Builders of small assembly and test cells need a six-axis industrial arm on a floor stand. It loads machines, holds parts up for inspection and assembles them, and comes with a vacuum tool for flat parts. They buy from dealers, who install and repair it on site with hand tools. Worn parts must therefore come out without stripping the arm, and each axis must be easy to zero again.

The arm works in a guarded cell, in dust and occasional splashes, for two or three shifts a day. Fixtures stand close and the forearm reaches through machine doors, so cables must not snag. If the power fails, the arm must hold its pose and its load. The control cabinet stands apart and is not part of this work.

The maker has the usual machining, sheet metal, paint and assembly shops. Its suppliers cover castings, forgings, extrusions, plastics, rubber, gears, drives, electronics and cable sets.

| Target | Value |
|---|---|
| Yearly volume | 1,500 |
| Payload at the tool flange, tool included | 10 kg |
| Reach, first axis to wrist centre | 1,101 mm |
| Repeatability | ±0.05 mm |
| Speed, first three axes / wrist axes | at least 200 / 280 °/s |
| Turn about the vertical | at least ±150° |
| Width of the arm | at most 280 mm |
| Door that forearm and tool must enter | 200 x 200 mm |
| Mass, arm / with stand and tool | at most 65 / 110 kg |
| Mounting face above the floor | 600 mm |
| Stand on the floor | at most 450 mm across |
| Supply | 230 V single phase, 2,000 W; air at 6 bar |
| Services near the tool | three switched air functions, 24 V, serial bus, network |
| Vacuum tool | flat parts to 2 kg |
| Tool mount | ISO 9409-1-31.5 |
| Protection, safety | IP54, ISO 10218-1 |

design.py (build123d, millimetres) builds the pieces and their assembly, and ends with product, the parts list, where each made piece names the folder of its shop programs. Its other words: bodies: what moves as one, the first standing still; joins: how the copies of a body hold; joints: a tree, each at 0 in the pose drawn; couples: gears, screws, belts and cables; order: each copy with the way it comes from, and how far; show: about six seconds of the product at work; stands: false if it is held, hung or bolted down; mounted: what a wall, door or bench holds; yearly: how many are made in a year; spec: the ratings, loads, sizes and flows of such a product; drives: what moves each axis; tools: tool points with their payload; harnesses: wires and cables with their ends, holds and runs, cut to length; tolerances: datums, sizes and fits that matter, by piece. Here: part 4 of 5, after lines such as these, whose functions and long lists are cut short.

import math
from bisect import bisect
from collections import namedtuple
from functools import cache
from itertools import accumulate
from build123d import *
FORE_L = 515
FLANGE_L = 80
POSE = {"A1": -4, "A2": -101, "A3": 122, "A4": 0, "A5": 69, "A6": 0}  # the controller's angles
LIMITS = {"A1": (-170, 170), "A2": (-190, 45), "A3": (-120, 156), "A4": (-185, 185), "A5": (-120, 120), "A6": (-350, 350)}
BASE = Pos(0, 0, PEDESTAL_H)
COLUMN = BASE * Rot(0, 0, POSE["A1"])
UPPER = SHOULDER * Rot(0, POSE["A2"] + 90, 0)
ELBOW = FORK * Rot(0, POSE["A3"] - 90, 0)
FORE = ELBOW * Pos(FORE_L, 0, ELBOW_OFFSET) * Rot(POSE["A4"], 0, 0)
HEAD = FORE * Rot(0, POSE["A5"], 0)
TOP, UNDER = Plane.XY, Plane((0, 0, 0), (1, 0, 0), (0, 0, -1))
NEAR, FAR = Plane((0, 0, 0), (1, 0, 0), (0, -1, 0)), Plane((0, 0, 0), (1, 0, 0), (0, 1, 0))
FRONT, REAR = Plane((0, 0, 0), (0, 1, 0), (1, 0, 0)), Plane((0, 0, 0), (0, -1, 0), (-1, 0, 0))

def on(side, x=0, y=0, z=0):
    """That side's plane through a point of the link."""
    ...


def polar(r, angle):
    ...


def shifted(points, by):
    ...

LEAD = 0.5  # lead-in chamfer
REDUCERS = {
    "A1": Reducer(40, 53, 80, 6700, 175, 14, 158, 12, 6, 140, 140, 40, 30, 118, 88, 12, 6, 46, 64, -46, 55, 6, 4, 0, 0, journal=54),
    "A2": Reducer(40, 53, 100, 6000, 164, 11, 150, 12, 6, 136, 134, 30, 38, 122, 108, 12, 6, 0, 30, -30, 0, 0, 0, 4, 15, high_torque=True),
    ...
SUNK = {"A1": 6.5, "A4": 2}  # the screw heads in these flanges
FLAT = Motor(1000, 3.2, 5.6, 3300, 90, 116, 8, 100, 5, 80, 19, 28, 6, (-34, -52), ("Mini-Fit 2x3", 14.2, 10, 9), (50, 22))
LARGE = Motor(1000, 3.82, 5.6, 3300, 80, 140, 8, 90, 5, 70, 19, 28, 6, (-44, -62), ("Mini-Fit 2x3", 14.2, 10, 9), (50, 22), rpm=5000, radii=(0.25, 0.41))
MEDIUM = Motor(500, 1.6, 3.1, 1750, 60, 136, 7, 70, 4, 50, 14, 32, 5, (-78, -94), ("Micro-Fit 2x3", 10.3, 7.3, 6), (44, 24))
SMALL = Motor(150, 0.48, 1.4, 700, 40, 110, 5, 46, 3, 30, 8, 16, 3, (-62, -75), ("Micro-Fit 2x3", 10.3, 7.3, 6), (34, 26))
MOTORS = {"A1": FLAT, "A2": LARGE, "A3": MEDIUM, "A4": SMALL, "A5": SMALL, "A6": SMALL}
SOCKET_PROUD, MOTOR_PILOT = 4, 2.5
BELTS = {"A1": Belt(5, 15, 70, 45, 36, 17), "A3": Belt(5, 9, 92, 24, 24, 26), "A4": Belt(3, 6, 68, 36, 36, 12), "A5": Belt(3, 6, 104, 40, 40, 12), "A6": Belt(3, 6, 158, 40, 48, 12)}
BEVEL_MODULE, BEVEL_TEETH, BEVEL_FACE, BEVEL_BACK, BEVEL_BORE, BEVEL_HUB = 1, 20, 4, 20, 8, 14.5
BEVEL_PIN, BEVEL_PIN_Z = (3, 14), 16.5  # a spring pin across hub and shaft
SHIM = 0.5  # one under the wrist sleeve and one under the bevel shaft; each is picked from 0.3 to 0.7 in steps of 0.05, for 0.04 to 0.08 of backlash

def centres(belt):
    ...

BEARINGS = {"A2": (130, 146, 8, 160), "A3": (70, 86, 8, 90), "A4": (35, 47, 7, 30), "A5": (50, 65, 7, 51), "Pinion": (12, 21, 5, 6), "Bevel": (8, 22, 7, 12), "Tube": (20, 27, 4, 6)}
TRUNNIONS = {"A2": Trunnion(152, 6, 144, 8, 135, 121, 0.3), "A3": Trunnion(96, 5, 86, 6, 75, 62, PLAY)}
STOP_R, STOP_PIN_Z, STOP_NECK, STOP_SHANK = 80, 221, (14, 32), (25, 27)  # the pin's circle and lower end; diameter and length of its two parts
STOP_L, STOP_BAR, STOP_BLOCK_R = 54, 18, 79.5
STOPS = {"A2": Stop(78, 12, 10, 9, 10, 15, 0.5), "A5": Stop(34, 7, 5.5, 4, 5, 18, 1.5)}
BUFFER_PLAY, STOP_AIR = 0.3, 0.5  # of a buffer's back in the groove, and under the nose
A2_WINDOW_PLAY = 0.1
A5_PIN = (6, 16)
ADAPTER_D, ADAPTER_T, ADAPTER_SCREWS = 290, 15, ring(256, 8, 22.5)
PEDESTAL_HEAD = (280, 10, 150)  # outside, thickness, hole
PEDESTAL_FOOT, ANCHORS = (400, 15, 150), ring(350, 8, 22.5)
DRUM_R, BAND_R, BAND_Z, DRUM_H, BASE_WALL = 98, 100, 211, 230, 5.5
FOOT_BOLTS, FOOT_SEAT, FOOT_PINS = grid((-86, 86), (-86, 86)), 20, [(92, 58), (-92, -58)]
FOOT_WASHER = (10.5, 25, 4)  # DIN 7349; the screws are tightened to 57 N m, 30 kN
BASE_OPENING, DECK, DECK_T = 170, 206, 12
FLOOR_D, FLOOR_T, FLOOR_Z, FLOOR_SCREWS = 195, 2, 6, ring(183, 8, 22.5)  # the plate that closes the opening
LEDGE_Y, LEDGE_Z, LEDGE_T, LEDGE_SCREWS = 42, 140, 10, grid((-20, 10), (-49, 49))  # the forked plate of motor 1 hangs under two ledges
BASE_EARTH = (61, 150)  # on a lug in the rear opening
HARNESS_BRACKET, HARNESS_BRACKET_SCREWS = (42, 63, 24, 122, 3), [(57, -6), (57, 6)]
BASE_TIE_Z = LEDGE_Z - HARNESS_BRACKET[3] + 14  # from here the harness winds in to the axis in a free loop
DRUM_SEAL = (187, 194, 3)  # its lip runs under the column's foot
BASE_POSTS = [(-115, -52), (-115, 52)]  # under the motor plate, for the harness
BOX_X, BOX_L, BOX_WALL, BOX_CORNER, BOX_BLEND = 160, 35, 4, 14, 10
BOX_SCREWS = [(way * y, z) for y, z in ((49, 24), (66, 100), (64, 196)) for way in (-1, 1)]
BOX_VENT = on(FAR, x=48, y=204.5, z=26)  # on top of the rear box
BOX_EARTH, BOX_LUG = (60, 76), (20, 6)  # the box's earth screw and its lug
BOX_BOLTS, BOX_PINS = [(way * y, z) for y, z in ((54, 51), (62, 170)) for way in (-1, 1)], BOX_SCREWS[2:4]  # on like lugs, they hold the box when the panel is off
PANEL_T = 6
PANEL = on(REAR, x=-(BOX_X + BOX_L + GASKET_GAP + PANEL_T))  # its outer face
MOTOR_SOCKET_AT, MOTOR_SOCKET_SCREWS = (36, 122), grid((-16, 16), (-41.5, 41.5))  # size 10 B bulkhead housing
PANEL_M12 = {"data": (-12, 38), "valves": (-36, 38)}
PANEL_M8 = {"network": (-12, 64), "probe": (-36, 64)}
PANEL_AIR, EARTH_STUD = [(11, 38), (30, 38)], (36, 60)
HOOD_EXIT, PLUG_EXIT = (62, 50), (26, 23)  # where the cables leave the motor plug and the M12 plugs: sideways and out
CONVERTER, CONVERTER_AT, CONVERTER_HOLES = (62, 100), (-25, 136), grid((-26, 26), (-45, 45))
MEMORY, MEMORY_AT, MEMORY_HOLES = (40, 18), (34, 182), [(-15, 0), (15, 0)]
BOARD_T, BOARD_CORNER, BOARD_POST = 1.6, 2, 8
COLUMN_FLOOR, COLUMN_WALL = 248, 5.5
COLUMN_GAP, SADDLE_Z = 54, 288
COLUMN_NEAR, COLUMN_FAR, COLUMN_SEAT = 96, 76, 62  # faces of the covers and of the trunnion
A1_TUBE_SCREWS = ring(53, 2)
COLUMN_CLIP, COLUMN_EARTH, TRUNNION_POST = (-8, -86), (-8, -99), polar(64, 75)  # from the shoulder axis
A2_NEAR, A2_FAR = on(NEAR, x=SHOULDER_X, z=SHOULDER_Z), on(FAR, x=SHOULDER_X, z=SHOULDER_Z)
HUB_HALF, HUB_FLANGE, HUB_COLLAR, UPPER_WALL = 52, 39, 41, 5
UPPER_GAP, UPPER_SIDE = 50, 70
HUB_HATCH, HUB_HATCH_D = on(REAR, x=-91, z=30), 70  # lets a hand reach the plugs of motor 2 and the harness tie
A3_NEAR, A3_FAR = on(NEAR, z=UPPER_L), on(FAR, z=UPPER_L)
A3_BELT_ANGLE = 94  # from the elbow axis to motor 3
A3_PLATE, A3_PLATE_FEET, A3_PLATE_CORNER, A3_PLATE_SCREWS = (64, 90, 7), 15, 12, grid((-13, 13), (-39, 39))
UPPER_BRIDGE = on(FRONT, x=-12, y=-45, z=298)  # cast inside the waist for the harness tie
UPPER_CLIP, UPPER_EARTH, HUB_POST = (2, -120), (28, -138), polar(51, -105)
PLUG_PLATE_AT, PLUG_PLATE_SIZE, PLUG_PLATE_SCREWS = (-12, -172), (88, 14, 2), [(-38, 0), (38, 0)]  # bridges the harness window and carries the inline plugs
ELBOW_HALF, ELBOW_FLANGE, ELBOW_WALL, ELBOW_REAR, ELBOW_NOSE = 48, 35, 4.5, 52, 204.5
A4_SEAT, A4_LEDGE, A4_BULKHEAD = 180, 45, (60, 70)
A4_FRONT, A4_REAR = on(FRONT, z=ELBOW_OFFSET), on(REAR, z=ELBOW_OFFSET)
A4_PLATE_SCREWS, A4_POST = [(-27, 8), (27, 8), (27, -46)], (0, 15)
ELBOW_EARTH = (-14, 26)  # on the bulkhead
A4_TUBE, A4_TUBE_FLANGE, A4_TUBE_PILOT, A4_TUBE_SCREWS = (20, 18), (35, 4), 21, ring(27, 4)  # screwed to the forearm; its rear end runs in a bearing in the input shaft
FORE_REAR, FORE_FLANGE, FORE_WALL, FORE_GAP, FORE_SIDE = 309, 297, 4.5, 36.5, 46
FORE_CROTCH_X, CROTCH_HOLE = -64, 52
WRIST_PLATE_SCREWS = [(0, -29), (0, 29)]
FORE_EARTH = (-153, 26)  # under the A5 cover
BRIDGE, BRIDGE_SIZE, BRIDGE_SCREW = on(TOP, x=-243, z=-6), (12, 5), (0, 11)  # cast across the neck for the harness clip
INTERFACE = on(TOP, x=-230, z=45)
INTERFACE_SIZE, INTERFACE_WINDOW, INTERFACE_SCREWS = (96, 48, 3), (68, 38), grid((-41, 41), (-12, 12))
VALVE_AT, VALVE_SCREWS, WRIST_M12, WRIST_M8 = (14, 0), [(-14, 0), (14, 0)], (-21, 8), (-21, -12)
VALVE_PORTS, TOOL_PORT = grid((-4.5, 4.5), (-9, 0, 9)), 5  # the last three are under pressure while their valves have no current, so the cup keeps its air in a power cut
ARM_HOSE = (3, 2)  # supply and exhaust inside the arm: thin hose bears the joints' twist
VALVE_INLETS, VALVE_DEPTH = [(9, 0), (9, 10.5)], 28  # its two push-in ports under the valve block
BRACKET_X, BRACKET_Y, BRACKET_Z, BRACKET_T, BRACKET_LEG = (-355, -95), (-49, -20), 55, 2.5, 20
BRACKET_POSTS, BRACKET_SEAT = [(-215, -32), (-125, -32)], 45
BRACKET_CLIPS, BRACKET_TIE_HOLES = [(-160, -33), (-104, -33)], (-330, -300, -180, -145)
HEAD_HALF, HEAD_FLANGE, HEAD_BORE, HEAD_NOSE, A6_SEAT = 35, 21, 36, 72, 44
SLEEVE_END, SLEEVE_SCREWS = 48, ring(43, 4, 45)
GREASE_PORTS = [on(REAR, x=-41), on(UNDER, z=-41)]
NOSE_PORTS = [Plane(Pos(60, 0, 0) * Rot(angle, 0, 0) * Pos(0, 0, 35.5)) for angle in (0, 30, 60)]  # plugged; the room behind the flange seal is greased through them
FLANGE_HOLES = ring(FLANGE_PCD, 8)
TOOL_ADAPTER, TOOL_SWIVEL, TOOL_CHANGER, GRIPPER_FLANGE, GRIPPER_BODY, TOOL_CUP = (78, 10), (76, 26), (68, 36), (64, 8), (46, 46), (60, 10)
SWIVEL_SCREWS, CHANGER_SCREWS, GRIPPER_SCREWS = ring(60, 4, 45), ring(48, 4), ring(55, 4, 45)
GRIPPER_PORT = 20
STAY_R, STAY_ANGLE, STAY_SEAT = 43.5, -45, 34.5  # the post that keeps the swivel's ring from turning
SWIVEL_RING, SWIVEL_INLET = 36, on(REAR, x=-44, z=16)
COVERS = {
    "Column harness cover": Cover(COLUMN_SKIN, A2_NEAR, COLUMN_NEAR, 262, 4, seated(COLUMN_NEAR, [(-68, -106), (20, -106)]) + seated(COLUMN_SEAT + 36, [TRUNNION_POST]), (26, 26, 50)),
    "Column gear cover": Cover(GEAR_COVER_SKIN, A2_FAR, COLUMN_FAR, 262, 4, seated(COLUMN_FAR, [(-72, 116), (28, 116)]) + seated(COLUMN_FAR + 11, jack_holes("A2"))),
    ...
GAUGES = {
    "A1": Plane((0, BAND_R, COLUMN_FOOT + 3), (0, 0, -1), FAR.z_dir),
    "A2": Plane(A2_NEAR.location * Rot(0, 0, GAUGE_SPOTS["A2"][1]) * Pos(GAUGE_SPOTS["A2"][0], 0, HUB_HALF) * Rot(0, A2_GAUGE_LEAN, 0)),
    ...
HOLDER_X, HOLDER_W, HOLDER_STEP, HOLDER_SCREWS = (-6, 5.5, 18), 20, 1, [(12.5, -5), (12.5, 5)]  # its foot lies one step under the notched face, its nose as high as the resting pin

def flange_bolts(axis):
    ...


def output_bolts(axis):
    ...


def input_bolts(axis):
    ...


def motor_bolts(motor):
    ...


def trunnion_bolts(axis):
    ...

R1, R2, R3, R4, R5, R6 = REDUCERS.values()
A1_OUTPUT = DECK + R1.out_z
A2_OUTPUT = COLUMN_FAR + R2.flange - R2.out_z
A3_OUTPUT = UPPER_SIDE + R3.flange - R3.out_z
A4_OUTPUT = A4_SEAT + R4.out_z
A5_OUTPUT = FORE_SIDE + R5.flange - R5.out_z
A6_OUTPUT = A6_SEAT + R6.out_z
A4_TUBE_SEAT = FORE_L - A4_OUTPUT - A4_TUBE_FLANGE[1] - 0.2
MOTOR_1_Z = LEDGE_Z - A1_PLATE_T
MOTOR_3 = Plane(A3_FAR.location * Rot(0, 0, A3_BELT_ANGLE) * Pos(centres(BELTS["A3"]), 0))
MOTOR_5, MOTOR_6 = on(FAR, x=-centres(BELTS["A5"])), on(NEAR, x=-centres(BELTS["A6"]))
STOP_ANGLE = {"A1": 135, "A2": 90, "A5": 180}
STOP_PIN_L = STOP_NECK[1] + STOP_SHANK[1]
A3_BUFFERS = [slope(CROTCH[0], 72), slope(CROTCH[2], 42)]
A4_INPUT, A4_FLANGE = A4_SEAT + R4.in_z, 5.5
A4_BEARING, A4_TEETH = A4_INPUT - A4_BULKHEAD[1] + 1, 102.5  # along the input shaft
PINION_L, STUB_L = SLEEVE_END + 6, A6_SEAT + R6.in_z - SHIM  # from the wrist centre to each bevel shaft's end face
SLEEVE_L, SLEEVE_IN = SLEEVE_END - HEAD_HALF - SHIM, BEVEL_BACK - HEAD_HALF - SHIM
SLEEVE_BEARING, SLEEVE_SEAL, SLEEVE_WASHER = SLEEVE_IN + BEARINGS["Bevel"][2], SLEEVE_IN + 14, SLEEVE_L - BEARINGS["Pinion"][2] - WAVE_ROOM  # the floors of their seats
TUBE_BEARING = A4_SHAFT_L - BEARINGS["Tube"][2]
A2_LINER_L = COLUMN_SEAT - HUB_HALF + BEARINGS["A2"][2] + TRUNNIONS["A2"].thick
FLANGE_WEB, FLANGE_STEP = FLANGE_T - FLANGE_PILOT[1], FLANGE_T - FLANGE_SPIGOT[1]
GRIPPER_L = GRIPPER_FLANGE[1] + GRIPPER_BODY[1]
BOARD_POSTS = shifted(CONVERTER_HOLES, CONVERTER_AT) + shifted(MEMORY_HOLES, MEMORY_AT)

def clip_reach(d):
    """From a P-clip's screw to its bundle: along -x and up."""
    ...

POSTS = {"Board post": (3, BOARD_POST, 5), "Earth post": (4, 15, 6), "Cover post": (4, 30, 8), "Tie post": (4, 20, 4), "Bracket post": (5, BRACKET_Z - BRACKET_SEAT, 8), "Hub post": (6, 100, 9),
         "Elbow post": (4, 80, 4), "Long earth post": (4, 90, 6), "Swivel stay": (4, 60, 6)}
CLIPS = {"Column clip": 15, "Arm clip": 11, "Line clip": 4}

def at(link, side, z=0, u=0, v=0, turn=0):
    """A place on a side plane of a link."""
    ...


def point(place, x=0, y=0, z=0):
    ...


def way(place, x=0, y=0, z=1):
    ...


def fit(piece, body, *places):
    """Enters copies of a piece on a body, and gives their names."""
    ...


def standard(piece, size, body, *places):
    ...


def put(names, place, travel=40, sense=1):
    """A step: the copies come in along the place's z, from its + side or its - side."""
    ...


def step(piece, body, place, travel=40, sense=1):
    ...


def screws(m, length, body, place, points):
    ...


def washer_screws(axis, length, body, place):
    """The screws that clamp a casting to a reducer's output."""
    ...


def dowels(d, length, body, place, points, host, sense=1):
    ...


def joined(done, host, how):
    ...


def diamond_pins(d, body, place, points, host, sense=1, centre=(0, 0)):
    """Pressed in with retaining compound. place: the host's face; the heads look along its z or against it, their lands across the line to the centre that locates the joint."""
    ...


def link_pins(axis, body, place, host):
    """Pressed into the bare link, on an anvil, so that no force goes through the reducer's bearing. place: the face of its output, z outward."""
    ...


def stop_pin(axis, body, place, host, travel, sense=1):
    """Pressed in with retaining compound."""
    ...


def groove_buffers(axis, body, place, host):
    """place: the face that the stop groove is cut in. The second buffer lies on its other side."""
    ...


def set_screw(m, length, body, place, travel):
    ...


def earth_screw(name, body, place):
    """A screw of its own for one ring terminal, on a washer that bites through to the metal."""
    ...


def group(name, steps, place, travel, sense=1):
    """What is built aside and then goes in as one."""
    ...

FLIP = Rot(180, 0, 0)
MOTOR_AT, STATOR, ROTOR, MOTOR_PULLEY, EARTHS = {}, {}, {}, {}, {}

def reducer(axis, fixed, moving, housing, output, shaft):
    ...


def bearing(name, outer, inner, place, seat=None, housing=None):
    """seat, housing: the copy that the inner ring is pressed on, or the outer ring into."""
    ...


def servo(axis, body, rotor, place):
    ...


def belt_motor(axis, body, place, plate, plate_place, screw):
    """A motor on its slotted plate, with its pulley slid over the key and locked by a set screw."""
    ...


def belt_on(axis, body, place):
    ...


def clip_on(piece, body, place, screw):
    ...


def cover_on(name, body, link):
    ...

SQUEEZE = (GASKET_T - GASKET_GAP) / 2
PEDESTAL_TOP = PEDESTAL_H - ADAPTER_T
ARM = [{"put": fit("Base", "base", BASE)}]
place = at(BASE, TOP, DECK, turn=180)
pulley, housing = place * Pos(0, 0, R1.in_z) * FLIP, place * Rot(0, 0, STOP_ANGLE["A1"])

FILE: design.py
ARM += [
    step("Harness bracket", "base", at(BASE, UNDER, -LEDGE_Z, HARNESS_BRACKET[0], HARNESS_BRACKET[2] / 2, -90), 150),
    screws(4, 10, "base", at(BASE, UNDER, HARNESS_BRACKET[4] - LEDGE_Z), HARNESS_BRACKET_SCREWS),
    *group("reducer 1", [put(reducer("A1", "base", "column", housing, at(COLUMN, TOP, DECK), place), place), step("A1 pulley", "A1 input", pulley),
                         screws(4, 16, "A1 input", pulley * Pos(0, 0, 11.5), input_bolts("A1"))], place, 100),
    *group("motor 1", [*belt_motor("A1", "base", at(BASE, TOP, MOTOR_1_Z, -centres(BELTS["A1"]), turn=180), "A1 motor plate", at(BASE, TOP, MOTOR_1_Z), 14),
                       *[step("Tie post", "base", at(BASE, UNDER, -MOTOR_1_Z, *spot)) for spot in BASE_POSTS]], at(BASE, REAR), 230),
    belt_on("A1", "base", at(BASE, TOP, MOTOR_1_Z + BELTS["A1"].middle, turn=180)),
    screws(6, 16, "base", at(BASE, UNDER, -MOTOR_1_Z), LEDGE_SCREWS),
    step("Stop block", "base", housing * Pos(STOP_BLOCK_R, 0, 0)),
    screws(R1.m, 20, "base", at(BASE, TOP, DECK + R1.flange - SUNK["A1"]), flange_bolts("A1")),
    joined(step("Drum seal", "base", at(BASE, TOP, DRUM_H - DRUM_SEAL[2])), "Base-1", "press"),
    *group("column", [step("Column", "column", COLUMN), stop_pin("A1", "column", at(COLUMN, TOP, STOP_PIN_Z), "Column-1", STOP_PIN_L, -1),
                      link_pins("A1", "column", at(COLUMN, TOP, A1_OUTPUT), "Column-1")], COLUMN, 40),
    washer_screws("A1", 25, "column", at(COLUMN, TOP, COLUMN_FLOOR)),
    step("A1 cable tube", "column", at(COLUMN, TOP, COLUMN_FLOOR), 360),
    screws(3, 10, "column", at(COLUMN, TOP, COLUMN_FLOOR + 4), A1_TUBE_SCREWS),
    joined(step("Saddle cap", "column", at(COLUMN, TOP, SADDLE_Z), 220), "Column-1", "press"),
]

# Axis 2: the reducer enters through the gear cheek; screws, motor and trunnion through the other.
seat = COLUMN_FAR + R2.flange
place = at(COLUMN, A2_FAR, seat, turn=R2.clock + 15)
ring_place, trunnion_place = at(UPPER, NEAR, HUB_HALF - BEARINGS["A2"][2]), at(COLUMN, A2_NEAR, COLUMN_SEAT)
ARM += [
    *group("upper arm", [step("Upper arm", "upper arm", UPPER), link_pins("A2", "upper arm", at(UPPER, FAR, A2_OUTPUT) * FLIP, "Upper arm-1"),
                         put(bearing("A2", "upper arm", "column", ring_place, housing="Upper arm-1"), ring_place),
                         groove_buffers("A2", "upper arm", at(UPPER, FAR, HUB_HALF), "Upper arm-1"),
                         *[step("A3 buffer", "upper arm", at(UPPER, slope_plane), 15) for slope_plane in A3_BUFFERS]], UPPER, 220),
    step("A2 stop block", "column", at(COLUMN, A2_FAR, COLUMN_FAR - A2_WINDOW_PLAY, turn=STOP_ANGLE["A2"]) * Pos(STOPS["A2"].radius, 0)),  # bedded in flange sealant
    put(reducer("A2", "column", "upper arm", place * FLIP, at(UPPER, FAR, seat) * FLIP, at(UPPER, FAR, seat, turn=180) * FLIP), place, 60),
    screws(R2.m, 25, "column", at(COLUMN, A2_FAR, seat), flange_bolts("A2")),
    washer_screws("A2", 20, "upper arm", at(UPPER, NEAR, -HUB_FLANGE)),
    step("Hub post", "upper arm", at(UPPER, FAR, HUB_FLANGE, *HUB_POST) * FLIP, 160),
    put(servo("A2", "upper arm", "A2 input", at(UPPER, FAR, A2_OUTPUT, turn=180)), place, 190, -1),
    screws(LARGE.m, 16, "upper arm", at(UPPER, NEAR, LARGE.flange - A2_OUTPUT), motor_bolts(LARGE)),
    *group("trunnion 2", [step("A2 trunnion", "column", trunnion_place),
                          joined(step("A2 liner", "column", trunnion_place * Pos(0, 0, TRUNNIONS["A2"].thick - A2_LINER_L), 30, -1), "A2 trunnion-1", "snap")], trunnion_place, 70),
    screws(4, 14, "column", at(COLUMN, A2_NEAR, COLUMN_SEAT + TRUNNIONS["A2"].thick), trunnion_bolts("A2")),
    step("Cover post", "column", at(COLUMN, A2_NEAR, COLUMN_SEAT + TRUNNIONS["A2"].thick, *TRUNNION_POST)),
]

# Axis 3: the elbow housing goes into the fork, then reducer, trunnion, motor and belt.
seat = UPPER_SIDE + R3.flange

place, pulley = at(UPPER, A3_FAR, seat, turn=R3.clock + 15), at(UPPER, A3_FAR, seat - R3.in_z, turn=A3_BELT_ANGLE)
ring_place, plate = at(ELBOW, NEAR, ELBOW_HALF - BEARINGS["A3"][2]), at(UPPER, MOTOR_3, UPPER_SIDE + A3_PLATE_FEET)
ARM += [
    *group("elbow", [step("Elbow housing", "elbow", ELBOW), link_pins("A3", "elbow", at(ELBOW, FAR, A3_OUTPUT) * FLIP, "Elbow housing-1"),
                     put(bearing("A3", "elbow", "upper arm", ring_place, housing="Elbow housing-1"), ring_place)], UPPER, 220),
    put(reducer("A3", "upper arm", "elbow", place * FLIP, at(ELBOW, FAR, seat) * FLIP, pulley * Pos(0, 0, R3.in_z) * FLIP), place, 60),
    screws(R3.m, 20, "upper arm", at(UPPER, A3_FAR, seat), flange_bolts("A3")),
    washer_screws("A3", 20, "elbow", at(ELBOW, NEAR, -ELBOW_FLANGE)),
    step("A3 trunnion", "upper arm", at(UPPER, A3_NEAR, UPPER_SIDE), 50),
    screws(4, 12, "upper arm", at(UPPER, A3_NEAR, UPPER_SIDE + TRUNNIONS["A3"].thick), trunnion_bolts("A3")),
    step("A3 pulley", "A3 input", pulley),
    screws(4, 14, "A3 input", pulley * Pos(0, 0, 7.5), input_bolts("A3")),
    *group("motor 3", belt_motor("A3", "upper arm", plate, "A3 motor plate", plate, 14), place, 150),
    belt_on("A3", "upper arm", at(UPPER, A3_FAR, UPPER_SIDE + A3_PLATE_FEET + BELTS["A3"].middle, turn=A3_BELT_ANGLE)),
    put(standard("Washer M5", "ISO7089 M5", "upper arm", *[plate * Pos(u, v, A3_PLATE[2]) for u, v in A3_PLATE_SCREWS]), plate),
    screws(5, 35, "upper arm", plate * Pos(0, 0, A3_PLATE[2] + 1), A3_PLATE_SCREWS),
]

# Axis 4: the reducer with its long hollow input shaft enters the nose, the motor the rear.
place = at(ELBOW, A4_FRONT, A4_SEAT, turn=-90)
shaft, plate = place * Pos(0, 0, R4.in_z) * FLIP, at(ELBOW, A4_REAR, -A4_LEDGE)
tube = at(FORE, REAR, A4_TUBE_SEAT)
lined_tube, tube_in = group("cable tube", [step("A4 cable tube", "forearm", tube), joined(step("Tube liner", "forearm", tube, 180, -1), "A4 cable tube-1", "stake")], tube, 40)
ARM += [
    *group("reducer 4", [put(reducer("A4", "elbow", "forearm", place, at(FORE, FRONT, A4_SEAT - FORE_L), place), place), step("A4 input shaft", "A4 input", shaft),
                         screws(3, 10, "A4 input", shaft * Pos(0, 0, A4_FLANGE), input_bolts("A4")),
                         put(bearing("A4", "elbow", "A4 input", shaft * Pos(0, 0, A4_BEARING), "A4 input shaft-1"), shaft),
                         put(bearing("Tube", "A4 input", "forearm", shaft * Pos(0, 0, TUBE_BEARING), housing="A4 input shaft-1"), shaft)], place, 170),
    screws(R4.m, 30, "elbow", place * Pos(0, 0, R4.flange - SUNK["A4"]), flange_bolts("A4")),
    *group("motor 4", [*belt_motor("A4", "elbow", at(ELBOW, A4_FRONT, A4_LEDGE - 4, 0, -centres(BELTS["A4"]), 90), "A4 motor plate", plate, 8),
                       step("Elbow post", "elbow", plate * Pos(*A4_POST, 4))], plate, 130),
    belt_on("A4", "elbow", at(ELBOW, A4_FRONT, A4_LEDGE - 4 + BELTS["A4"].middle, turn=-90)),
    screws(4, 12, "elbow", plate * Pos(0, 0, 4), A4_PLATE_SCREWS),
    lined_tube,
    *group("forearm", [step("Forearm", "forearm", FORE), link_pins("A4", "forearm", at(FORE, FRONT, A4_OUTPUT - FORE_L), "Forearm-1"), tube_in,
                       {**screws(3, 8, "forearm", at(FORE, FRONT, -FORE_FLANGE), A4_TUBE_SCREWS[:3]), "travel": FORE_FLANGE},  # through the hole in the fork
                       {"put": screws(3, 8, "forearm", at(FORE, FRONT, -FORE_FLANGE), A4_TUBE_SCREWS[3:])["put"],  # the lowest goes over the bridge; its driver passes under it
                        "path": [point(Rot(*FORE.orientation), x, 0, z) for x, z in ((20, 0), (20, 16), (FORE_FLANGE, 16))]}], place, 190),
    washer_screws("A4", 14, "forearm", at(FORE, FRONT, -FORE_FLANGE)),
    joined(step("Fork cap", "forearm", at(FORE, FRONT, FORE_CROTCH_X), 120), "Forearm-1", "press"),
]

# Axes 5 and 6: the head goes into the fork; the sleeve brings the bevel pinion and the support bearing.
seat = FORE_SIDE + R5.flange
place, pulley = at(FORE, FAR, seat), at(FORE, FAR, seat - R5.in_z, turn=180)
nose, pinion, sleeve = at(HEAD, FRONT), at(FORE, NEAR, turn=180), at(HEAD, NEAR, HEAD_HALF + SHIM)
crown = nose * Rot(0, 0, 180 / BEVEL_TEETH - POSE["A5"])  # a tooth faces a gap of the pinion
FLANGE = nose * Rot(0, 0, POSE["A6"])


def bevel_on(body, place, shaft):
    return [step("Bevel gear", body, place, 20, -1), joined(step("Spring pin", body, at(place, FRONT, -BEVEL_PIN[1] / 2, 0, BEVEL_PIN_Z), 16), shaft, "press")]


# The wave washer draws the pinion's hub against its inner bearing, so that the shims alone set the mesh.
pinion_shaft, pinion_in = group("pinion shaft", [step("Pinion shaft", "A6 pinion", pinion),
                                                 put(bearing("Pinion", "head", "A6 pinion", pinion * Pos(0, 0, SLEEVE_END - 5), "Pinion shaft-1"), pinion, 45, -1)], pinion, 60)
ARM += [
    pinion_shaft,
    *group("head", [step("Wrist head", "head", HEAD), link_pins("A5", "head", at(HEAD, FAR, A5_OUTPUT) * FLIP, "Wrist head-1"),
                    groove_buffers("A5", "head", at(HEAD, FAR, HEAD_HALF), "Wrist head-1")], at(FORE, FRONT), 110),
    stop_pin("A5", "forearm", at(FORE, FAR, HEAD_HALF - STOPS["A5"].depth + STOP_AIR), "Forearm-1", A5_PIN[1] + 2),
    put(reducer("A5", "forearm", "head", place * FLIP, at(HEAD, FAR, seat) * FLIP, pulley * Pos(0, 0, R5.in_z) * FLIP), place, 40),
    screws(R5.m, 12, "forearm", place, flange_bolts("A5")),
    washer_screws("A5", 14, "head", at(HEAD, NEAR, -HEAD_FLANGE)),
    # Reducer 6 is set on the bevel shaft, whose pilot holds the shim. For the bearing, the group stands on an anvil pin that reaches through the output to the input shaft.
    *group("reducer 6", [step("Bevel shaft", "A6 input", crown), step("Bevel shim", "A6 input", crown * Pos(0, 0, STUB_L), 20),
                         put(reducer("A6", "head", "flange", nose * Pos(0, 0, A6_SEAT), FLANGE * Pos(0, 0, A6_SEAT), crown * Pos(0, 0, A6_SEAT)), nose),
                         screws(3, 10, "A6 input", crown * Pos(0, 0, STUB_L - 5) * FLIP, input_bolts("A6")),
                         put(bearing("Bevel", "head", "A6 input", crown * Pos(0, 0, BEVEL_BACK + LEAD), "Bevel shaft-1"), crown, 20, -1),
                         *bevel_on("A6 input", crown, "Bevel shaft-1")], nose, 80),
    screws(R6.m, 10, "head", nose * Pos(0, 0, A6_SEAT + R6.flange), flange_bolts("A6")),
    *group("tool flange", [step("Tool flange", "flange", FLANGE * Pos(0, 0, A6_OUTPUT)), link_pins("A6", "flange", FLANGE * Pos(0, 0, A6_OUTPUT), "Tool flange-1")], FLANGE, 40),
    screws(R6.out_m, 12, "flange", FLANGE * Pos(0, 0, A6_OUTPUT + FLANGE_WEB), output_bolts("A6")),
    joined(step("Flange seal", "head", nose * Pos(0, 0, HEAD_NOSE) * FLIP, 30, -1), "Wrist head-1", "press"),
    *group("sleeve", [step("Wrist sleeve", "head", sleeve), put(bearing("A5", "forearm", "head", sleeve * Pos(0, 0, 3 - SHIM), "Wrist sleeve-1"), sleeve, 40, -1),
                      step("Sleeve shim", "head", sleeve * Pos(0, 0, -SHIM), 20, -1),
                      joined(step("Pinion seal", "head", sleeve * Pos(0, 0, SLEEVE_SEAL) * FLIP, 20), "Wrist sleeve-1", "press"),
                      step("Wave washer", "head", sleeve * Pos(0, 0, SLEEVE_WASHER), 20), pinion_in,
                      put(bearing("Bevel", "head", "A6 pinion", pinion * Pos(0, 0, BEVEL_BACK), "Pinion shaft-1"), pinion, 20, -1),
                      *bevel_on("A6 pinion", pinion, "Pinion shaft-1")], sleeve, 60),
    screws(3, 20, "head", sleeve * Pos(0, 0, SLEEVE_L), SLEEVE_SCREWS),
    *[set_screw(m, 6, "head", at(HEAD, port), 8) for m, ports in ((6, GREASE_PORTS), (4, NOSE_PORTS)) for port in ports],
]

# Clips and rear box; then, with the harness laid, the wrist motors, the forearm's interface and the panel with its boards.
COLUMN_CLIP_AT, ARM_CLIP_AT = at(COLUMN, A2_NEAR, COLUMN_SEAT, *COLUMN_CLIP), at(UPPER, A3_NEAR, UPPER_SIDE, *UPPER_CLIP)
FORE_CLIP_AT, PLUG_PLATE = at(FORE, BRIDGE, 0, *BRIDGE_SCREW, 90), at(UPPER, A3_NEAR, UPPER_SIDE, *PLUG_PLATE_AT)
DECKPLATE, OUTSIDE = at(FORE, INTERFACE, INTERFACE_SIZE[2]), at(BASE, PANEL)
VALVES = at(FORE, INTERFACE, 0, *VALVE_AT)
rear = at(BASE, REAR, BOX_X)


def inside(u, v, depth=0):
    """A place behind the connector panel, z into the box."""
    return OUTSIDE * Pos(u, v, -PANEL_T - depth) * Rot(0, 180, 0)


ARM += [
    *clip_on("Column clip", "column", COLUMN_CLIP_AT, 8),
    *clip_on("Arm clip", "upper arm", ARM_CLIP_AT, 10),
    *clip_on("Arm clip", "forearm", FORE_CLIP_AT, 8),
    step("Plug plate", "upper arm", PLUG_PLATE),
    screws(4, 8, "upper arm", PLUG_PLATE * Pos(0, 0, PLUG_PLATE_SIZE[2]), PLUG_PLATE_SCREWS),
    step("Earth post", "column", post := at(COLUMN, A2_NEAR, COLUMN_SEAT, *COLUMN_EARTH, 90)),
    *earth_screw("column earth", "column", post * Pos(0, 0, POSTS["Earth post"][1])),
    *earth_screw("arm earth", "upper arm", at(UPPER, A3_NEAR, UPPER_SIDE, *UPPER_EARTH, -130)),
    step("Long earth post", "elbow", post := at(ELBOW, A4_REAR, -A4_BULKHEAD[0], *ELBOW_EARTH, 15)),
    *earth_screw("elbow earth", "elbow", post * Pos(0, 0, POSTS["Long earth post"][1])),
    *earth_screw("forearm earth", "forearm", at(FORE, FAR, FORE_SIDE, *FORE_EARTH)),
    *earth_screw("base earth", "base", at(rear, TOP, 0, *BASE_EARTH, 180)),
    dowels(4, 10, "base", rear * Pos(0, 0, -5), BOX_PINS[:1], "Base-1"),
    diamond_pins(4, "base", rear, BOX_PINS[1:], "Base-1", centre=BOX_PINS[0]),
    step("Rear box", "base", rear),
    screws(4, 14, "base", rear * Pos(0, 0, BOX_LUG[1]), BOX_BOLTS),
    *earth_screw("box earth", "base", at(rear, TOP, BOX_LUG[1], *BOX_EARTH, 215)),
    step("Vent plug", "base", at(rear, BOX_VENT)),
]
for axis, body, side, pulley in (("A5", "A5 input", MOTOR_5, pulley), ("A6", "A6 pinion", MOTOR_6, pinion * Pos(0, 0, PINION_L))):
    place = at(FORE, side, FORE_SIDE, turn=180)
    ARM += [
        step("Wrist pulley", body, pulley),
        screws(3, 10, body, pulley * Pos(0, 0, 4.8), input_bolts("A5")),
        *group(f"motor {axis[1]}", belt_motor(axis, "forearm", place, "Wrist motor plate", place, 8), place, 100),
        belt_on(axis, "forearm", pulley * Pos(0, 0, 4)),
        screws(4, 10, "forearm", place * Pos(0, 0, 3), WRIST_PLATE_SCREWS),
    ]
ARM += [
    *group("interface", [step("Interface plate", "forearm", at(FORE, INTERFACE)), step("Valve block", "forearm", VALVES, 30, -1),
                         screws(3, 8, "forearm", DECKPLATE, shifted(VALVE_SCREWS, VALVE_AT)),
                         step("M12 socket", "forearm", DECKPLATE * Pos(*WRIST_M12)), step("Network socket", "forearm", DECKPLATE * Pos(*WRIST_M8))], DECKPLATE, 50),
    screws(3, 10, "forearm", DECKPLATE, INTERFACE_SCREWS),  # plate and valve block are bedded in flange sealant
    *group("panel", [step("Connector panel", "base", OUTSIDE * Pos(0, 0, -PANEL_T)), step("Motor socket", "base", OUTSIDE * Pos(*MOTOR_SOCKET_AT)),
                     screws(4, 10, "base", OUTSIDE * Pos(*MOTOR_SOCKET_AT, 4), MOTOR_SOCKET_SCREWS),
                     *[step(f"{kind} socket", "base", OUTSIDE * Pos(u, v)) for kind, (u, v) in zip(("Data", "M12", "Network", "M8"), (*PANEL_M12.values(), *PANEL_M8.values()))],
                     *[step("Air union", "base", OUTSIDE * Pos(u, v)) for u, v in PANEL_AIR],
                     # Gasket and spacers are self-adhesive.
                     joined(put(fit("Box gasket", "base", rear * Pos(0, 0, BOX_L - SQUEEZE)), inside(0, 0)), "Connector panel-1", "glue"),
                     joined(put(fit("Gasket spacer", "base", *[rear * Pos(u, v, BOX_L) for u, v in BOX_SCREWS]), inside(0, 0)), "Connector panel-1", "glue"),
                     *earth_screw("panel earth", "base", inside(*EARTH_STUD) * Rot(0, 0, 90)),
                     put(fit("Board post", "base", *[inside(u, v) for u, v in BOARD_POSTS]), inside(0, 0)),
                     step("Resolver board", "base", inside(*CONVERTER_AT, BOARD_POST)), screws(3, 6, "base", inside(*CONVERTER_AT, BOARD_POST + BOARD_T), CONVERTER_HOLES),
                     step("Memory board", "base", inside(*MEMORY_AT, BOARD_POST)), screws(3, 6, "base", inside(*MEMORY_AT, BOARD_POST + BOARD_T), MEMORY_HOLES)], OUTSIDE, 50),
    screws(4, 16, "base", OUTSIDE, BOX_SCREWS),
]

# Zeroing cartridges, covers and floor plate.
ARM += [step("Gauge cartridge", "upper arm", at(UPPER, GAUGES["A3"])), step("Gauge cartridge", "forearm", at(FORE, GAUGES["A5"]))]
for body, link, names in (("column", COLUMN, "Column"), ("upper arm", UPPER, "Arm"), ("elbow", ELBOW, "Elbow"), ("forearm", FORE, "Forearm")):
    ARM += [done for name in COVERS if name.startswith(names) for done in cover_on(name, body, link)]
ARM += [joined(step("Hub cap", "upper arm", at(UPPER, HUB_HATCH)), "Upper arm-1", "press"), step("Capped cartridge", "column", at(COLUMN, GAUGES["A2"]))]
for body, place in (("base", at(BASE, GAUGES["A1"])), ("forearm", at(FORE, GAUGES["A4"]))):
    ARM += [step("Gauge holder", body, place), screws(3, 12, body, place * Pos(0, 0, 5.5), HOLDER_SCREWS), step("Gauge cartridge", body, place)]
ARM += [step("Floor plate", "base", at(BASE, UNDER, -FLOOR_Z)), screws(3, 6, "base", at(BASE, UNDER, FLOOR_T - FLOOR_Z), FLOOR_SCREWS)]  # bedded in flange sealant

# The finished arm is set on its pedestal.
ORDER = [
    {"put": fit("Pedestal foot", "base", Pos())},
    joined(step("Pedestal tube", "base", Pos(0, 0, PEDESTAL_FOOT[1])), "Pedestal foot-1", "weld"),  # fillet welds all round
    joined(step("Pedestal head", "base", Pos(0, 0, PEDESTAL_TOP - PEDESTAL_HEAD[1])), "Pedestal tube-1", "weld"),
    step("Adapter plate", "base", Pos(0, 0, PEDESTAL_TOP)),
    screws(8, 16, "base", Pos(0, 0, PEDESTAL_TOP + 6.5), ADAPTER_SCREWS),
    dowels(8, 16, "base", BASE * Pos(0, 0, -8), FOOT_PINS[:1], "Adapter plate-1"),
    diamond_pins(8, "base", BASE, FOOT_PINS[1:], "Adapter plate-1", centre=FOOT_PINS[0]),
    *[done for done in ARM if "group" in done],
    *group("arm", [done for done in ARM if "put" in done], BASE, 40),
    *[{"put": fit("Foot washer", "base", BASE * Pos(x, y, FOOT_SEAT)), "path": [[0, 0, 10], [0, y, 10]]} for x, y in FOOT_BOLTS],
    *[{"put": screws(10, 40, "base", BASE * Pos(0, 0, FOOT_SEAT + FOOT_WASHER[2]), [(x, y)])["put"], "path": [[0, 0, 42], [0, y, 42]]} for x, y in FOOT_BOLTS],
]

# What the user adds: line bracket, tool and plugs.
ADAPTER = FLANGE * Pos(0, 0, FLANGE_L)
SWIVEL = ADAPTER * Pos(0, 0, TOOL_ADAPTER[1])
CHANGER = SWIVEL * Pos(0, 0, TOOL_SWIVEL[1])
GRIPPER = CHANGER * Pos(0, 0, TOOL_CHANGER[1])
EJECTOR = at(GRIPPER, NEAR, 22, 0, GRIPPER_PORT)
LINE_CLIPS = [at(FORE, TOP, BRACKET_Z + BRACKET_T, x, y, -90) for x, y in BRACKET_CLIPS]
DATA_PLUG, VALVE_PLUG = (OUTSIDE * Pos(u, v) * Rot(0, 0, -90) for u, v in PANEL_M12.values())
HOOD = OUTSIDE * Pos(*MOTOR_SOCKET_AT)
PORTS = [VALVES * Pos(u, v, 12) for u, v in VALVE_PORTS]
ORDER += [
    put(fit("Bracket post", "forearm", *[at(FORE, TOP, BRACKET_SEAT, x, y) for x, y in BRACKET_POSTS]), FORE),
    *group("bracket", [step("Line bracket", "forearm", at(FORE, TOP, BRACKET_Z, BRACKET_X[0], BRACKET_Y[0])), *[done for clip in LINE_CLIPS for done in clip_on("Line clip", "forearm", clip, 10)],
                       put(standard("Lock nut", "ISO7040 M5", "forearm", *[clip * Pos(0, 0, -BRACKET_T) * FLIP for clip in LINE_CLIPS]), FORE, 10, -1)], FORE, 40),
    screws(5, 8, "forearm", at(FORE, TOP, BRACKET_Z + BRACKET_T), BRACKET_POSTS),
    *group("tool adapter", [step("Tool adapter", "flange", ADAPTER), dowels(5, 12, "flange", ADAPTER * Pos(0, 0, -6), FLANGE_HOLES[:1], "Tool adapter-1", -1)], ADAPTER, 40),
    screws(5, 10, "flange", ADAPTER * Pos(0, 0, 4.5), FLANGE_HOLES[1::2]),
    step("Swivel stay", "head", nose * Pos(*polar(STAY_R, STAY_ANGLE), STAY_SEAT), 70),
    put(fit("Swivel rotor", "flange", SWIVEL) + fit("Swivel ring", "head", SWIVEL), SWIVEL),
    screws(4, 20, "flange", SWIVEL * Pos(0, 0, 13), SWIVEL_SCREWS),
    step("Tool changer", "flange", CHANGER),
    screws(4, 20, "flange", CHANGER * Pos(0, 0, 13), CHANGER_SCREWS),
    step("Gripper body", "flange", GRIPPER),
    screws(4, 14, "flange", GRIPPER * Pos(0, 0, GRIPPER_FLANGE[1]), GRIPPER_SCREWS),
    step("Suction cup", "flange", GRIPPER * Pos(0, 0, GRIPPER_L)),
    step("Ejector", "flange", EJECTOR, 15),
    joined(put(fit("Port plug", "forearm", *PORTS[:TOOL_PORT], *PORTS[TOOL_PORT + 1:]), VALVES), "Valve block-1", "press"),
    step("M12 cap", "forearm", DECKPLATE * Pos(*WRIST_M12)),
    step("M8 cap", "forearm", DECKPLATE * Pos(*WRIST_M8)),
    put(fit("M8 cap", "base", *[OUTSIDE * Pos(u, v) for u, v in PANEL_M8.values()]), OUTSIDE),
    put(fit("Data plug", "base", DATA_PLUG) + fit("M12 plug", "base", VALVE_PLUG), OUTSIDE),
    step("Motor plug", "base", HOOD),
]


# ---------------------------------------------------------------- wiring
CONVERTER_PLUGS = {**{f"J{k + 1}": (17, 12.5 * k - 33) for k in range(6)}, "J7": (-11, -43), "J8": (8, -43), "J9": (-24, 33)}  # places on the resolver board
DATA_NETS = ("+24V", "GND", "TX_P", "TX_N", "RX_N", "RX_P")
PROBE_NETS = ("+5V", "GND", "PROBE_TX", "PROBE_RX")
MEMORY_NETS = ("+3V3", "GND", "SDA", "SCL")


def resolver_nets(k):
    """Four pairs, then the drain wires of their screens, which the board earths."""
    return "EXC_P", "EXC_N", f"SIN{k}", "MID", f"COS{k}", "MID", f"TEMP{k}", "GND", *["GND"] * 4


def end(copy, by, place, **more):
    """An end that leaves along the place's z."""
    return {"on": copy, "by": by, "at": point(place), "out": way(place), "row": way(place, 1, 0, 0), **more}


def hold(place, along, **how):
    return {**how, "at": point(place), "along": way(place, *along)}


def clipped(copy, place):
    reach, height = clip_reach(CLIPS[copy.split("-")[0]])
    return hold(place * Pos(-reach, 0, height), (0, 1, 0), by=copy)


def pairs(nets, a, b, pin_a=1, pin_b=1):
    """Screened twisted pairs on neighbouring pins; each screen has a drain wire and a pin of its own behind them."""
    count = len(nets) // 3
    return [{"kind": "2x0.08 screened twisted pair, PTFE robot cable 600 V", "d": 1.7, "from": a, "to": b,
             "cores": [[nets[n], str(pin_a + n), str(pin_b + n), shade, 0.03] for n, shade in ((2 * k, "white"), (2 * k + 1, colour), (2 * count + k, "screen"))]}
            for k, colour in zip(range(count), ("red", "yellow", "blue", "green"))]


def strung(wires, a, b, pin_a=1, pin_b=1):
    """Single wires on neighbouring pins."""
    return [[net, f"{a}.{pin_a + k}", f"{b}.{pin_b + k}", kind, amps] for k, (net, kind, amps) in enumerate(wires)]


def hose(a, b, colour="blue", d=4, bore=2.5):
    return {"kind": f"{colour} PU hose {d}x{bore}", "d": d, "from": a, "to": b}


def motor_wires(k):
    """Net, size and colour, and amps of the six wires of motor k."""
    motor = MOTORS[f"A{k}"]
    size = {FLAT: "AWG18", LARGE: "AWG18", MEDIUM: "AWG22", SMALL: "AWG24"}[motor] + FLEX
    return [*[(f"{phase}{k}", f"{size} {colour}", motor.amps) for phase, colour in zip("UVW", ("brown", "black", "grey"))], ("PE", f"{size} green-yellow", 0),
            (f"BRAKE{k}", f"AWG24{FLEX} red", 0.5), (f"BRAKE{k}_0V", f"AWG24{FLEX} blue", 0.5)]


def panel_lead(name, first, second, nets, length):
    colours = ("red", "black", "white", "green", "yellow", "grey")
    return {"name": name, "after": "Memory board-1", "ends": {"a": first, "b": second}, "runs": [{"via": ["a", length, "b"], "cover": "twisted"}],
            "wires": [[net, f"a.{k + 1}", f"b.{k + 1}", f"AWG26 {colours[k]}", 0.3] for k, net in enumerate(nets)]}


def converter(ref):
    return {"board": "Resolver board-1", "ref": ref}


def behind(socket, by, spot, depth, **more):
    return end("Connector panel-1", by, inside(*spot, depth), drawn=socket, **more)


def inline(plugs, host, mates=None):
    """One half of each plug pair between two harnesses; the pair is tied to the host."""
    return {name: end(host, by, place * FLIP, mates=f"{mates}.{name}") if mates else end(host, by, place) for name, (by, place) in plugs.items()}


def earths(*names):
    return {name: {"on": screw, "by": "ring M4", "at": point(seat), "out": way(seat, *ALONG_X), "row": way(seat)} for name, (screw, seat) in EARTHS.items() if name.split()[0] in names}


def motor_plugs(*numbers, **more):
    return {f"{name}{axis[1]}": end(STATOR[axis], plug, at(MOTOR_AT[axis], FRONT, motor.side / 2 + SOCKET_PROUD, 0, z), keyed="numbered sleeve", **more)
            for axis, motor in MOTORS.items() if int(axis[1]) in numbers for name, plug, z in zip(("motor", "resolver"), (motor.plug[0], "DF11 12"), motor.sockets)}


ALONG_X, ALONG_Y = (1, 0, 0), (0, 1, 0)
FLEX = " PTFE torsion flex 600 V"  # every wire is insulated for the motors' voltage
BOND = [("PE", f"AWG18{FLEX} green-yellow", 0)]
IO_WIRES = [(net, f"AWG26{FLEX} {colour}", 0.2) for net, colour in zip(("VALVE1", "VALVE2", "VALVE3", "VALVE_0V", "TOOL_24V", "TOOL_0V"), ("white", "brown", "green", "yellow", "grey", "pink"))]
TOOL_PAIR, NETWORK_PAIRS = ("TOOL_A", "TOOL_B", "SCREEN"), ("NET_TX_P", "NET_TX_N", "NET_RX_P", "NET_RX_N", "SCREEN", "SCREEN")

def user_pairs(plug, bus, network):
    """From an inline plug to the 8-pole M12 socket and the 4-pole D-coded M8 socket. Each socket's shell takes the screens, and counts as one pole more."""
    cables = pairs(TOOL_PAIR, plug, bus, 7) + pairs(NETWORK_PAIRS, plug, network, 10)
    for cable, pins in zip(cables, (("7", "8"), ("1", "3"), ("2", "4"))):
        for core, pin in zip(cable["cores"], (*pins, "shell")):
            core[2] = pin
    return cables


# Supply, all fused in the cabinet (230 V, 2 kVA), whose two-channel stop circuit takes the torque off and drops the brakes:
#   motors 1 to 6: one inverter each, 230 V, 5.6, 5.6, 3.1, 1.4, 1.4 and 1.4 A, through the motor cable and plug X30;
#   brakes 1 to 6: one 24 V output each, 0.5 A, through the same cable;
#   resolver board: 24 V, 0.3 A and RS-422 through the data cable; it makes 5 V and 3.3 V, and reads resolvers, thermistors, probe and memory;
#   valves and tool socket: 24 V, 0.2 A and RS-485 through the valve cable; air at 6 bar through the first union, exhaust through the second.
# Three harnesses part in the rear box and under the arm harness cover, so that new belts for A1 and A4 slip over the unplugged ends once their ties are cut.
# Through each joint the wires lie loose and greased, without a jacket, and each twists on its own.
BASE_PLUGS = {name: (by, at(BASE, on(FRONT, -146, y, z))) for name, by, y, z in (("main", "Mini-Fit 2x7", -51.5, 115), ("hand", "Micro-Fit 2x9", -53, 133), ("io", "DF11 16", 58, 84))}
ELBOW_PLUGS = {name: (by, at(PLUG_PLATE, NEAR, 0, u, PLUG_PLATE_SIZE[2] + high, 90))
               for name, by, u, high in (("drives", "Micro-Fit 2x10", 11, 16), ("sensors", "DF11 24", 1, 13.5), ("services", "DF11 28", -8, 15.5))}
HOSE_UNIONS = {name: ("fitting", at(PLUG_PLATE, NEAR, 0, u, PLUG_PLATE_SIZE[2] + 2.5)) for name, u in (("line1", -18), ("line2", -27))}
PANEL_HARNESS = {
    "name": "Panel",
    "after": "Vent plug-1",
    "ends": {
        "X30": behind("Motor socket-1", "heavy-duty 42", MOTOR_SOCKET_AT, 8, amps=10),
        "star": {"by": "splice", "at": point(BASE, -176, -30, 88), "along": [0, 0, 1]},  # all earth wires are welded to one lead from the socket's leading earth contact
        "user": behind("M12 socket-2", "M12 9", PANEL_M12["valves"], 2),
        "network": behind("Network socket-2", "M8 5", PANEL_M8["network"], 2, keyed="D-coding"),
        "motor1": motor_plugs(1)["motor1"],
        **earths("panel", "box"),
        **inline(BASE_PLUGS, "Base-1", "Arm"),
    },
    "holds": {"fan": hold(BASE * Pos(-172, -36, 122), ALONG_X)},
    "runs": [["X30", 16, "fan"], *[["fan", length, name] for name, length in (("main", 70), ("hand", 70), ("motor1", 105), ("star", 39))],
             ["star", 60, "panel earth"], ["star", 70, "box earth"], ["io", 125, "user"], ["io", 120, "network"]],
    "wires": [
        ["PE", "X30.PE", "star.1", "2.5 mm2 green-yellow", 0],
        *[["PE", "star.1", f"{name} earth.1", "1.5 mm2 green-yellow", 0] for name in ("panel", "box")],
        *strung(BOND, "star", "main", 1, 13),
        *[[net, "star.1" if net == "PE" else first, *rest] for k, plug, pin in ((1, "motor1", 1), (2, "main", 1), (3, "main", 7), (4, "hand", 1), (5, "hand", 7), (6, "hand", 13))
          for net, first, *rest in strung(motor_wires(k), "X30", plug, 6 * k - 5, pin)],
        *strung(IO_WIRES, "user", "io"),
    ],
    "cables": user_pairs("io", "user", "network"),
}
ARM_HARNESS = {
    "name": "Arm",
    "after": "Vent plug-1",
    "ends": {
        **inline(BASE_PLUGS, "Base-1"),
        **{f"air{k}": end(f"Air union-{k}", "fitting", inside(*spot, 6)) for k, spot in enumerate(PANEL_AIR, 1)},
        **{f"J{k}": {**converter(f"J{k}"), "keyed": "numbered sleeve"} for k in range(1, 7)},
        "resolver1": motor_plugs(1)["resolver1"],
        **motor_plugs(2, 3),
        **earths("base", "column", "arm"),
        **inline(ELBOW_PLUGS | HOSE_UNIONS, "Plug plate-1"),
    },
    "holds": {
        "signals": hold(BASE * Pos(BASE_POSTS[1][0], BASE_POSTS[1][1] + 9, 120), ALONG_X, tie="Tie post-1"),
        "power": hold(BASE * Pos(BASE_POSTS[0][0], BASE_POSTS[0][1] - 9, 120), ALONG_X, tie="Tie post-2"),
        "bracket": hold(BASE * Pos(HARNESS_BRACKET[0] - 7.5, 0, BASE_TIE_Z), ALONG_Y, tie="Harness bracket-1"),
        "base": hold(BASE * Pos(HARNESS_BRACKET[0] + HARNESS_BRACKET[4] + 7.5, 0, BASE_TIE_Z), ALONG_Y, tie="Harness bracket-1"),
        "column": clipped("Column clip-1", COLUMN_CLIP_AT),
        # Two ties on the hub post carry the bundle through trunnion 2, clear of the motor and the bore.
        "trunnion": hold(UPPER * Pos(-0.5, -55, 49), ALONG_Y, tie="Hub post-1"),
        "hub": hold(UPPER * Pos(-0.5, -14, 49), ALONG_Y, tie="Hub post-1"),
        "waist": hold(at(UPPER, UPPER_BRIDGE, u=7.5), ALONG_Y, tie="Upper arm-1"),
    },
    "runs": [
        *[[name, length, "power"] for name, length in (("main", 34), ("hand", 37), ("air1", 185), ("air2", 180))],
        *[[name, length, "signals"] for name, length in (("J2", 125), ("J3", 125), ("J4", 130), ("J5", 135), ("J6", 140), ("io", 58))],
        ["J1", 125, "resolver1"],
        ["power", 95, "base earth"],
        ["column", 50, "column earth"],
        {"via": ["power", 235, point(BASE, -55, -58, 85), point(BASE, 0, -66, 48), point(BASE, 44, -42, 33), "base"], "cover": "ties"},
        {"via": ["signals", 225, point(BASE, -58, 58, 85), point(BASE, -16, 46, 34), point(BASE, 22, 28, 24), "bracket",
                 145, point(BASE, 22, -34, 24), point(BASE, 38, -58, 22), point(BASE, 57, -36, 27), "base"], "cover": "ties"},
        ["base", 485, point(BASE, 46, 38, 36), point(BASE, 14, 42, 62), point(BASE, 0, 8, 110),
         point(COLUMN, 0, 6, 235), point(COLUMN, 1, -20, 267), point(COLUMN, 2, -55, 268), point(COLUMN, 2, -74, 288), "column"],
        ["column", 196, point(COLUMN, 3, -86, 345), point(UPPER, -14, -101, -10), point(UPPER, -4, -98, 32), point(UPPER, -1, -78, 49), "trunnion", 41, "hub"],
        ["hub", 135, point(UPPER, -25, 20, 48), point(UPPER, -70, 15, 22), "motor2"],
        ["hub", 130, point(UPPER, -25, 14, 47), point(UPPER, -66, -5, 22), "resolver2"],
        {"via": ["hub", 283, point(UPPER, 0, 18, 75), point(UPPER, -10, 10, 160), "waist"], "cover": "ties"},
        *[["waist", length, name] for name, length in (("motor3", 80), ("resolver3", 70), ("arm earth", 135), ("drives", 105), ("sensors", 105), ("services", 108), ("line1", 104), ("line2", 107))],
    ],
    "wires": [
        *strung(motor_wires(2), "main", "motor2"),
        *strung(motor_wires(3), "main", "motor3", 7),
        *strung(motor_wires(4) + motor_wires(5) + motor_wires(6), "hand", "drives"),
        # Beside the motors' own earth wires, one bond runs from casting to casting; its rings are crimped for two wires.
        *strung(BOND, "main", "base earth", 13), *strung(BOND, "base earth", "column earth"), *strung(BOND, "column earth", "arm earth"), *strung(BOND, "arm earth", "drives", 1, 19),
        *strung(IO_WIRES, "io", "services"),
    ],
    "cables": [
        *[cable for k, plug, pin in ((1, "resolver1", 1), (2, "resolver2", 1), (3, "resolver3", 1), (4, "services", 16), (5, "sensors", 1), (6, "sensors", 13))
          for cable in pairs(resolver_nets(k), f"J{k}", plug, 1, pin)],
        *pairs(TOOL_PAIR, "io", "services", 7, 7),
        *pairs(NETWORK_PAIRS, "io", "services", 10, 10),
        hose("air1", "line1", "blue", *ARM_HOSE),
        hose("air2", "line2", "black", *ARM_HOSE),
    ],
}
# The elbow's tie stands far back on a long post, so that A4 twists 310 mm of straight bundle: 600 degrees a metre at the end of its travel.
WRIST_HARNESS = {
    "name": "Wrist",
    "after": "Vent plug-1",
    "ends": {
        **inline(ELBOW_PLUGS | HOSE_UNIONS, "Plug plate-1", "Arm"),
        **motor_plugs(4),
        **motor_plugs(5, 6, fitted_in_place=True),
        **earths("elbow", "forearm"),
        "valves": end("Valve block-1", "JST PH 4", at(VALVES, UNDER, 26, -10, -10.5)),
        **{f"port{k}": end("Valve block-1", "fitting", at(VALVES, UNDER, VALVE_DEPTH, *spot)) for k, spot in enumerate(VALVE_INLETS, 1)},
        "tool": end("Interface plate-1", "M12 9", DECKPLATE * Pos(*WRIST_M12, -8) * FLIP, drawn="M12 socket-1", fitted_in_place=True),
        "camera": end("Interface plate-1", "M8 5", DECKPLATE * Pos(*WRIST_M8, -8) * FLIP, drawn="Network socket-1", fitted_in_place=True),
    },
    "holds": {
        "arm": clipped("Arm clip-1", ARM_CLIP_AT),
        "fork": hold(ELBOW * Pos(-26, -25, 20), (-0.8, 0.3, 0.5)),
        "elbow": hold(ELBOW * Pos(-34, 0, 41), ALONG_X, tie="Elbow post-1"),
        "forearm": clipped("Arm clip-2", FORE_CLIP_AT),
        "wrist": hold(FORE * Pos(-175, -10, -32), ALONG_X),
    },
    "runs": [
        *[[name, length, "arm"] for name, length in (("drives", 50), ("sensors", 51), ("services", 53), ("line1", 65), ("line2", 70))],
        ["arm", 232, point(UPPER, -10, -92, 500), point(UPPER, -4, -100, 548), point(ELBOW, -2, -58, 4), "fork"],
        *[["fork", length, name] for name, length in (("motor4", 30), ("elbow earth", 60))],
        ["fork", 100, point(ELBOW, -48, -8, 20), point(ELBOW, -50, 14, 24), point(ELBOW, -38, 10, 33), "resolver4"],
        ["fork", 82, point(ELBOW, -56, -19, 28), point(ELBOW, -57, -4, 39), "elbow"],
        ["elbow", 310, point(ELBOW, 50, 0, 35), point(ELBOW, 215, 0, 35), "forearm"],
        *[["forearm", length, name] for name, length in (("tool", 92), ("camera", 92), ("valves", 75), ("motor6", 75), ("resolver6", 78), ("port1", 90), ("port2", 86))],
        ["forearm", 94, "wrist"],
        *[["wrist", length, name] for name, length in (("motor5", 80), ("resolver5", 80), ("forearm earth", 85))],
    ],
    "wires": [
        *[wire for k in (4, 5, 6) for wire in strung(motor_wires(k), "drives", f"motor{k}", 6 * k - 23)],
        *strung(BOND, "drives", "elbow earth", 19), *strung(BOND, "elbow earth", "forearm earth"),
        *strung(IO_WIRES[:4], "services", "valves"), *strung(IO_WIRES[4:], "services", "tool", 5, 5),
    ],
    "cables": [
        *[cable for k, plug, pin in ((4, "services", 16), (5, "sensors", 1), (6, "sensors", 13)) for cable in pairs(resolver_nets(k), plug, f"resolver{k}", pin)],
        *user_pairs("services", "tool", "camera"),
        hose("line1", "port1", "blue", *ARM_HOSE),
        hose("line2", "port2", "black", *ARM_HOSE),
    ],
}
TOOL_HOSE = {
    "name": "Tool hose",
    "ends": {"valve": end("Valve block-1", "fitting", PORTS[TOOL_PORT]), "swivel": end("Swivel ring-1", "fitting", at(SWIVEL, SWIVEL_INLET))},
    "holds": {f"clip{k}": clipped(f"Line clip-{k}", place) for k, place in enumerate(LINE_CLIPS, 1)},
    "runs": [["valve", 82, "clip1", 56, "clip2", 365, point(FORE, 10, -35, 72), point(HEAD, 20, -45, 75), point(HEAD, 90, -80, 25), "swivel"]],
    "cables": [hose("valve", "swivel", "black")],
}
EJECTOR_HOSE = {
    "name": "Ejector hose",
    "ends": {"changer": end("Tool changer-1", "fitting", at(CHANGER, NEAR, TOOL_CHANGER[0] / 2, 0, 6)), "ejector": end("Ejector-1", "fitting", EJECTOR * Pos(0, 0, 24))},
    "runs": [["changer", 90, "ejector"]],
    "cables": [hose("changer", "ejector", "black")],
}


def supply_line(name, start, cable, length, *through):
    """A line that hangs from the panel down the pedestal, and goes on along the floor to the cabinet."""
    return {"name": name, "ends": {"robot": start, "cabinet": {"by": "open", "at": list(through[-1]), "out": [1, 0, 0]}},
            "runs": [["robot", length, *map(list, through[:-1]), "cabinet"]], "cables": [{**cable, "from": "robot", "to": "cabinet"}]}


HARNESSES = [
    PANEL_HARNESS,
    ARM_HARNESS,
    WRIST_HARNESS,
    panel_lead("Data lead", behind("Data socket-1", "M12 12", PANEL_M12["data"], 2), converter("J7"), DATA_NETS, 85),
    panel_lead("Probe lead", behind("M8 socket-1", "M8 4", PANEL_M8["probe"], 2), converter("J8"), PROBE_NETS, 55),
    panel_lead("Memory lead", {"board": "Memory board-1", "ref": "J1"}, converter("J9"), MEMORY_NETS, 50),
    TOOL_HOSE,
    EJECTOR_HOSE,
    supply_line("Motor cable", end("Motor socket-1", "heavy-duty 42", at(HOOD, NEAR, HOOD_EXIT[0], 0, HOOD_EXIT[1]), drawn="Motor plug-1", amps=10),
                {"kind": "black ready-made motor cable", "d": 19, "amps": 5.6}, 865, (-215, -42, 560), (-140, -55, 430), (-135, -58, 200), (-250, -60, 30), (-380, -60, 10)),
    supply_line("Data cable", end("Data socket-1", "M12 12", at(DATA_PLUG, FRONT, PLUG_EXIT[0], 0, PLUG_EXIT[1]), drawn="Data plug-1"),
                {"kind": "black ready-made screened data cable", "d": 8, "amps": 0.3}, 840, (-200, 0, 540), (-125, -25, 420), (-120, -28, 170), (-230, -30, 25), (-380, -30, 4.5)),
    supply_line("Valve cable", end("M12 socket-2", "M12 8", at(VALVE_PLUG, FRONT, PLUG_EXIT[0], 0, PLUG_EXIT[1]), drawn="M12 plug-1"),
                {"kind": "green ready-made 24 V control cable", "d": 6, "amps": 0.2}, 840, (-200, 25, 540), (-130, 0, 420), (-125, -8, 170), (-230, -10, 22), (-380, -10, 3.5)),
    supply_line("Air supply", end("Air union-1", "fitting", OUTSIDE * Pos(*PANEL_AIR[0], 14)), hose("", "", "white"), 935,
                (-232, -10, 605), (-170, -70, 540), (-105, -85, 420), (-110, -85, 130), (-220, -85, 22), (-380, -85, 2.5)),
    supply_line("Air exhaust", end("Air union-2", "fitting", OUTSIDE * Pos(*PANEL_AIR[1], 14)), hose("", "", "white"), 790,
                (-232, -60, 625), (-215, -130, 585), (-220, -200, 470), (-235, -220, 250), (-280, -200, 45), (-380, -180, 2.5)),
]


# ---------------------------------------------------------------- joints and drives
def hinge(name, fixed, moving, place):
    limits = {"range": [end - POSE[name] for end in LIMITS[name]]} if name in LIMITS else {}
    return {"name": name, "type": "hinge", "on": fixed, "moves": moving, "at": point(place), "axis": way(place), **limits}


LINKS = ["base", "column", "upper arm", "elbow", "forearm", "head", "flange"]
AXES = {"A1": at(BASE, TOP, A1_OUTPUT), "A2": at(UPPER, FAR), "A3": at(ELBOW, FAR), "A4": at(ELBOW, A4_FRONT, A4_OUTPUT), "A5": at(FORE, FAR), "A6": at(HEAD, FRONT, A6_OUTPUT)}
MOTOR_LINK = {"A1": "base", "A2": "upper arm", "A3": "upper arm", "A4": "elbow", "A5": "forearm", "A6": "forearm"}
DRIVEN_PULLEY = {"A1": "A1 pulley-1", "A3": "A3 pulley-1", "A4": "A4 input shaft-1", "A5": "Wrist pulley-1", "A6": "Wrist pulley-2"}
JOINTS = [
    *[hinge(axis, fixed, moving, AXES[axis]) for axis, fixed, moving in zip(AXES, LINKS, LINKS[1:])],
    *[hinge(f"{axis} input", "head" if axis == "A6" else MOTOR_LINK[axis], f"{axis} input", AXES[axis]) for axis in AXES],
    hinge("A6 pinion", "head", "A6 pinion", pinion),
    *[hinge(f"{axis} rotor", MOTOR_LINK[axis], f"{axis} rotor", MOTOR_AT[axis]) for axis in BELTS],
]
COUPLES = [
    # Motor 2 rides on its reducer's output, which adds one turn.
    *[{"follows": f"{axis} input", "drive": axis, "ratio": -unit.ratio - (axis == "A2"), "between": [f"{axis} wave generator-1", f"{axis} reducer output-1"], "unit": True} for axis, unit in REDUCERS.items()],
    {"follows": "A6 pinion", "drive": "A6 input", "ratio": -1, "between": ["Bevel gear-2", "Bevel gear-1"]},
    *[{"follows": f"{axis} rotor", "drive": "A6 pinion" if axis == "A6" else f"{axis} input", "between": [MOTOR_PULLEY[axis], DRIVEN_PULLEY[axis]], "belt": f"{axis} belt-1"} for axis in BELTS],
]
